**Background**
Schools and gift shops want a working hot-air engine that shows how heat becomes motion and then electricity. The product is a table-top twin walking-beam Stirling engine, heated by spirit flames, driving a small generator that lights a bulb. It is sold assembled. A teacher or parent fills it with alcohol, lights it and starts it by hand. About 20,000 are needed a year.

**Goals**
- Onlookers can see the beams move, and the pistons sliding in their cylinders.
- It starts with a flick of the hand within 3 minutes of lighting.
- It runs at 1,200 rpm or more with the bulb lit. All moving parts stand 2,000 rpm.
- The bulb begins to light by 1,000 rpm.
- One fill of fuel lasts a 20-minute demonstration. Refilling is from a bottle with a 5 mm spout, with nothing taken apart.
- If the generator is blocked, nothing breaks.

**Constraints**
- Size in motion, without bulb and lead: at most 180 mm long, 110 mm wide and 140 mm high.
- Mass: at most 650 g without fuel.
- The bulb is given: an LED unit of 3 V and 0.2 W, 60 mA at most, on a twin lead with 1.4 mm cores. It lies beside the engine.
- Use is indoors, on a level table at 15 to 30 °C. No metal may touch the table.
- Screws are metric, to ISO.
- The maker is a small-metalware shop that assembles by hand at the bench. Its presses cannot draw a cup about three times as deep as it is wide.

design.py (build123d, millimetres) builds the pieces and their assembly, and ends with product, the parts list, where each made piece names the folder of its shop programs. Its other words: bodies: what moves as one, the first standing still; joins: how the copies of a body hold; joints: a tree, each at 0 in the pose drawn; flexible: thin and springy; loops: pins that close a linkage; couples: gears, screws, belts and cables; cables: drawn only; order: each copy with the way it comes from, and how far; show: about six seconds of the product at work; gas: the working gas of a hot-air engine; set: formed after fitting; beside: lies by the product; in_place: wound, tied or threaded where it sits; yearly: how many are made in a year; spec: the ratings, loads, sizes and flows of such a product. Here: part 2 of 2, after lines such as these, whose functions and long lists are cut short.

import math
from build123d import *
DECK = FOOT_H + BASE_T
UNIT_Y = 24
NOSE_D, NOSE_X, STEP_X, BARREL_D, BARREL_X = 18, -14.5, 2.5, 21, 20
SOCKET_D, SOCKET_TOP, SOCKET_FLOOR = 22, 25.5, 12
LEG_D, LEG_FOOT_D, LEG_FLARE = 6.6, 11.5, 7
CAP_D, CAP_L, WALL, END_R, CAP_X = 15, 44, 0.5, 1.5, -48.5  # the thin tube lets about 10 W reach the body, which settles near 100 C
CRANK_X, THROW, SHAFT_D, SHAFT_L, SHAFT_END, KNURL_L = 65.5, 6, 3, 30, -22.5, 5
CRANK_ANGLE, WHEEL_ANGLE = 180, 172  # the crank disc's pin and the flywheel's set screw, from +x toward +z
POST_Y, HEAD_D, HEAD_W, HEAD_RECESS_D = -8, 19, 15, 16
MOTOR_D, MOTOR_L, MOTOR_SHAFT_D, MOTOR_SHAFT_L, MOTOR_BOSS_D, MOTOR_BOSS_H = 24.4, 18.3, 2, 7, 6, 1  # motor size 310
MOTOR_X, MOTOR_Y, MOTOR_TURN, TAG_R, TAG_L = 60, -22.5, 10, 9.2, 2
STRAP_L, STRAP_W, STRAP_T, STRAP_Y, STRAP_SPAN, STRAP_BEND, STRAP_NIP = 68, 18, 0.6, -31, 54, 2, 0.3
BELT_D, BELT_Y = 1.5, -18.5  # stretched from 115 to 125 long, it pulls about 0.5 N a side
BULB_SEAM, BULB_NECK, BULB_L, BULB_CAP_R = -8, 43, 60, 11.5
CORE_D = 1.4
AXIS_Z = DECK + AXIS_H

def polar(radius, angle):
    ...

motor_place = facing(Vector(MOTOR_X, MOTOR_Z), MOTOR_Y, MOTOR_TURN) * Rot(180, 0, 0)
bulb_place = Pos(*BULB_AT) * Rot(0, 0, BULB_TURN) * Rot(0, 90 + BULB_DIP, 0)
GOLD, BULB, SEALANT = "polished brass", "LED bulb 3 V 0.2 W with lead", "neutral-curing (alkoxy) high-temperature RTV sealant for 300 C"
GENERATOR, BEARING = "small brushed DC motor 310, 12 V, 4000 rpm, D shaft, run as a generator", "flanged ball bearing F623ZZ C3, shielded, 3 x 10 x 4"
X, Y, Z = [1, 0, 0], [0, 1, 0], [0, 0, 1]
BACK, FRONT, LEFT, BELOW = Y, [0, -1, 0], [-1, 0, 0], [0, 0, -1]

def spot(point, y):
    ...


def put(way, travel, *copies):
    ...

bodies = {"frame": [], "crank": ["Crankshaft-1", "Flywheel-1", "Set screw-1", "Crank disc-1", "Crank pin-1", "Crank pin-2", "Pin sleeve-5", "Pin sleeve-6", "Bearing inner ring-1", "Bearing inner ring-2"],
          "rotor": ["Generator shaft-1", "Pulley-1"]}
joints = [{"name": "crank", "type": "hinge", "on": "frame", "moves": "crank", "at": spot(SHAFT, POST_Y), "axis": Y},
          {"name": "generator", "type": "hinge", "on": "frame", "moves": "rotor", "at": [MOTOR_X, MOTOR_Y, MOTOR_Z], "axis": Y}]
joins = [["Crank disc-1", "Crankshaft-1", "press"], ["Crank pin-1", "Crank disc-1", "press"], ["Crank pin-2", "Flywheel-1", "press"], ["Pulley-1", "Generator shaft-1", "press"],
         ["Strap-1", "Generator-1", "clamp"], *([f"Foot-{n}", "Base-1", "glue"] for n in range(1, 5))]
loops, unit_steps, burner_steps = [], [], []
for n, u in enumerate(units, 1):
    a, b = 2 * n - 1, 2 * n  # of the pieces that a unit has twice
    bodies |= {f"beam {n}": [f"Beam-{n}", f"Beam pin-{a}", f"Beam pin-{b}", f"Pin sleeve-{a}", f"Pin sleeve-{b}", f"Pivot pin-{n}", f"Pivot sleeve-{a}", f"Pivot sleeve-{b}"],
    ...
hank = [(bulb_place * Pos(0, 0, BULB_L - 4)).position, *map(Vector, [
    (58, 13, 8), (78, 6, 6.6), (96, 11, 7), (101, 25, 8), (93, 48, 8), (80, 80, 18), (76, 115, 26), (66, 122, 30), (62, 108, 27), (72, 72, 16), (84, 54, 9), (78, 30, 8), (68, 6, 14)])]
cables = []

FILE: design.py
for side in (-1, 1):
    diode = (bulb_place * Pos(0, -side * 6, BULB_NECK - 10)).position
    tag = (motor_place * Pos(side * TAG_R, 0, -MOTOR_L - TAG_L / 2)).position
    core = [p + Vector(side * CORE_D / 2, 0, side * CORE_D / 2) for p in hank]
    hitch = [Vector(CRANK_X, POST_Y, DECK + 13 + side * 2 - k / 4) + polar(LEG_D / 2 + 0.9, 90 - side * 45 * (k + 2)) for k in range(9)]
    under = [(x, y, DECK + 2) for x, y in [(CRANK_X + side * 9, POST_Y - 4), *((MOTOR_X + side * 10, y) for y in (BELT_Y, STRAP_Y, tag.Y + 1))]]
    cables.append({"d": CORE_D, "finish": "white plastic", "through": [["frame", list(p)] for p in [diode, *core, *hitch, *under, tag - (0, 1, 4), tag]]})

product = {
    "name": "Twin walking-beam Stirling engine with generator",
    "yearly": 20000,
    "pieces": {
        "Base": {"folder": "base", "material": "galvanised steel DX51D", "finish": "zinc steel"},
        "Cylinder body": {"folder": "body", "material": "aluminium A380", "finish": GOLD},
        "Hot cap": {"folder": "hot_cap", "material": "stainless steel 304", "finish": "#857b74 stainless steel"},
        "Hot tube": {"folder": "hot_tube", "material": "stainless steel 304", "finish": "#857b74 stainless steel"},
        "Displacer": {"folder": "displacer", "material": "stainless steel 304", "finish": "stainless steel"},
        "Displacer end": {"folder": "displacer_end", "material": "stainless steel 304", "finish": "stainless steel"},
        "Power piston": {"folder": "power_piston", "material": "phenolic laminate", "finish": "#4a4846 plastic"},
        "Plunger plug": {"folder": "plunger_plug", "material": "PA6", "finish": "frosted clear"},
        "Piston fork": {"folder": "fork", "material": "brass C360", "finish": "brass"},
        "Short link": {"folder": "short_link", "material": "steel DC01", "finish": "brass"},
        "Long link": {"folder": "long_link", "material": "steel DC01", "finish": "brass"},
        "Displacer link": {"folder": "displacer_link", "material": "steel DC01", "finish": "brass"},
        "Beam": {"folder": "beam", "material": "steel DC01", "finish": "brass"},
        "Beam pin": {"folder": "beam_pin", "material": "cold-heading steel C10C", "finish": "nickel", "set": True},
        "Pin sleeve": {"folder": "pin_sleeve", "material": "silicone", "finish": "#d8d8d4 plastic"},
        "Pivot sleeve": {"folder": "pivot_sleeve", "material": "silicone", "finish": "#d8d8d4 plastic"},
        "Bearing post": {"folder": "post", "material": "zinc", "finish": GOLD},
        "Crankshaft": {"folder": "crankshaft", "material": "stainless steel 420", "finish": "stainless steel"},
        "Flywheel": {"folder": "flywheel", "material": "zinc", "finish": GOLD},
        "Crank disc": {"folder": "crank", "material": "zinc", "finish": GOLD},
        "Pulley": {"folder": "pulley", "material": "acetal (POM)", "finish": "#f4581c plastic"},
        "Strap": {"folder": "strap", "material": "stainless steel 304", "finish": "stainless steel", "flexible": True},
        "Burner cup": {"folder": "burner_cup", "material": "steel DC01", "finish": "#9a9446 paint", "set": True},
        "Burner lid": {"folder": "burner_lid", "material": "steel DC01", "finish": "#9a9446 paint", "set": True},
        "Burner tray": {"folder": "burner_tray", "material": "galvanised steel DX51D", "finish": "zinc steel"},
        "Glass cylinder": {"bought": "precision-bore borosilicate glass tube 15.5 x 13 x 29.5", "material": "glass", "finish": "clear"},
        "Guide piston": {"bought": "ground borosilicate glass syringe plunger 13 x 32, cut and cross-drilled", "material": "glass", "finish": "frosted clear"},
        "Cap sealant": {"bought": SEALANT, "material": "silicone sealant", "finish": "#3c3a38 plastic"},
        "Glass sealant": {"bought": SEALANT, "material": "silicone sealant", "finish": "#3c3a38 plastic"},
        "Wrist pin": {"bought": "hardened dowel pin 2 m6 x 8, steel, ISO 8734", "material": "hardened steel, 60 HRC", "finish": "ground steel"},
        "Plunger pin": {"bought": "hardened dowel pin 2 m6 x 12, steel, ISO 8734", "material": "hardened steel, 60 HRC", "finish": "ground steel"},
        "Crank pin": {"bought": "hardened dowel pin 2 m6 x 12, steel, ISO 8734", "material": "hardened steel, 60 HRC", "finish": "ground steel"},
        "Pivot pin": {"bought": "hardened and ground steel shaft 3 f7 x 16", "material": "hardened steel, 60 HRC", "finish": "ground steel"},
        "Pivot bush": {"bought": "sintered bronze bush 3 x 6 x 6", "material": "sintered bronze SINT-A50, oil-soaked", "finish": "bronze, brass-coloured", "grams": 0.84},
        "Bearing outer ring": {"bought": BEARING, "material": "steel", "finish": "steel"},
        "Bearing inner ring": {"bought": BEARING, "material": "steel", "finish": "steel"},
        # The set screw and the nuts are set with thread locker, which is not listed as a join
        "Set screw": {"bought": "ISO4026 M3x8", "finish": "blackened steel"},
        "Leg screw": {"bought": "ISO7380 M3x8"},
        "Lock washer": {"bought": "toothed lock washer DIN 6797 A 3.2", "material": "spring steel", "finish": "zinc steel"},
        "Strap screw": {"bought": "ISO7380 M3x6", "finish": "brass"},
        "Tray screw": {"bought": "ISO7380 M3x6", "finish": "brass"},
        "Nut": {"bought": "ISO4032 M3", "finish": "brass"},
        "Foot": {"bought": "FOOT 12x3", "finish": "#e4e4e0 plastic"},
        "Generator": {"bought": GENERATOR, "material": "steel", "finish": "zinc steel", "grams": 28},
        "Generator shaft": {"bought": GENERATOR, "material": "steel", "finish": "steel"},
        "Belt": {"bought": "round rubber drive belt 1.5 mm, endless, 115 long", "material": "rubber", "finish": "#d9a520 plastic", "flexible": True},
        "Wick": {"bought": "flat cotton wick 12 x 2", "material": "fabric", "finish": "white fabric"},
        "Gauze": {"bought": "stainless steel wire gauze, 40 mesh, 0.2 mm wire, punched to a slotted disc of 16 mm", "material": "stainless steel 304", "finish": "stainless steel", "grams": 0.12},
        "Bulb dome": {"bought": BULB, "material": "PC", "finish": "white plastic", "grams": 6},
        "Bulb housing": {"bought": BULB, "material": "PP", "finish": "#ecd51e plastic", "grams": 14},
        "Bulb cap": {"bought": BULB, "material": "PP", "finish": "white plastic", "grams": 4},
    },
    "bodies": bodies,
    "joins": joins,
    "joints": joints,
    "loops": loops,
    "couples": [{"follows": "generator", "drive": "crank", "between": ["Pulley-1", "Crank disc-1"], "belt": "Belt-1"}],
    "cables": cables,
    "beside": ["Bulb dome-1", "Bulb housing-1", "Bulb cap-1"],
    "order": [
        {"put": ["Base-1"]}, put(BELOW, 10, "Foot-1", "Foot-2", "Foot-3", "Foot-4"),
        {"group": "crank", "steps": [{"put": ["Crank disc-1"]}, put(BACK, 12, "Crankshaft-1"), put(FRONT, 10, "Crank pin-1")]},
        {"group": "flywheel", "steps": [{"put": ["Flywheel-1"]}, put(BACK, 10, "Crank pin-2")]},
        {"group": "post", "steps": [
            {"put": ["Bearing post-1"]}, put(FRONT, 10, "Bearing outer ring-1", "Bearing inner ring-1"), put(BACK, 10, "Bearing outer ring-2", "Bearing inner ring-2"),
            put(FRONT, 30, "@crank"), put(BACK, 15, "@flywheel"), put(spot(polar(1, WHEEL_ANGLE), 0), 30, "Set screw-1")]},
        # In a fixture, the endless belt is hung on the crank disc and both units are hooked on the crank pins; then all three legs go into their slots
        {"group": "engine", "steps": [{"put": ["@post"]}, {"put": ["Belt-1"], "in_place": "wound"}, *unit_steps]},
        put(Z, 20, "@engine"), put(BELOW, 10, "Lock washer-1", "Lock washer-2", "Lock washer-3"), put(BELOW, 12, "Leg screw-1", "Leg screw-2", "Leg screw-3"),
        {"group": "generator", "steps": [{"put": ["Generator-1", "Generator shaft-1"]}, put(BACK, 10, "Pulley-1")]},
        put(FRONT, 30, "@generator"), {"put": ["Strap-1"], "path": [[0, 0, 4], [0, -30, 0]]}, put(BELOW, 10, "Strap screw-1", "Strap screw-2"), put(Z, 10, "Nut-1", "Nut-2"),
        put(LEFT, 60, "Burner tray-1"), put(BELOW, 10, "Tray screw-1", "Tray screw-2"), put(Z, 10, "Nut-3", "Nut-4"),
        *burner_steps, put(BACK, 80, "Bulb dome-1", "Bulb housing-1", "Bulb cap-1")],
    "gas": {"crank": "crank", "turns": 1, "seed": [0, -UNIT_Y, AXIS_Z + SOCKET_FLOOR - 2], "hot_from": [NOSE_X - 8, -UNIT_Y, AXIS_Z], "hot_way": LEFT,
            "box": [[CAP_X - 1, -UNIT_Y - 10, AXIS_Z - 10], [BARREL_X + 4, -UNIT_Y + 10, AXIS_Z + SOCKET_TOP + 4]]},
    "show": [{"move": {"crank": 360}, "seconds": 2}, {"light": True, "seconds": 0.3}, {"move": {"crank": 1800}, "seconds": 4, "steady": True}],
    # Only the flames and what they touch are listed. The cap has 400 C, its tube falls to about 120 C at the root, and a wick's figure is its flame's
    "spec": {"volts": 3, "watts": 0.09, "hot": {f"{name}-{n}": heat for name, heat in (("Wick", 800), ("Hot cap", 400), ("Burner lid", 70)) for n in (1, 2)},
             "loads": [{"in": f"{name}-{n}", "bar": 0.4} for name in ("Hot cap", "Hot tube") for n in (1, 2)]},
}
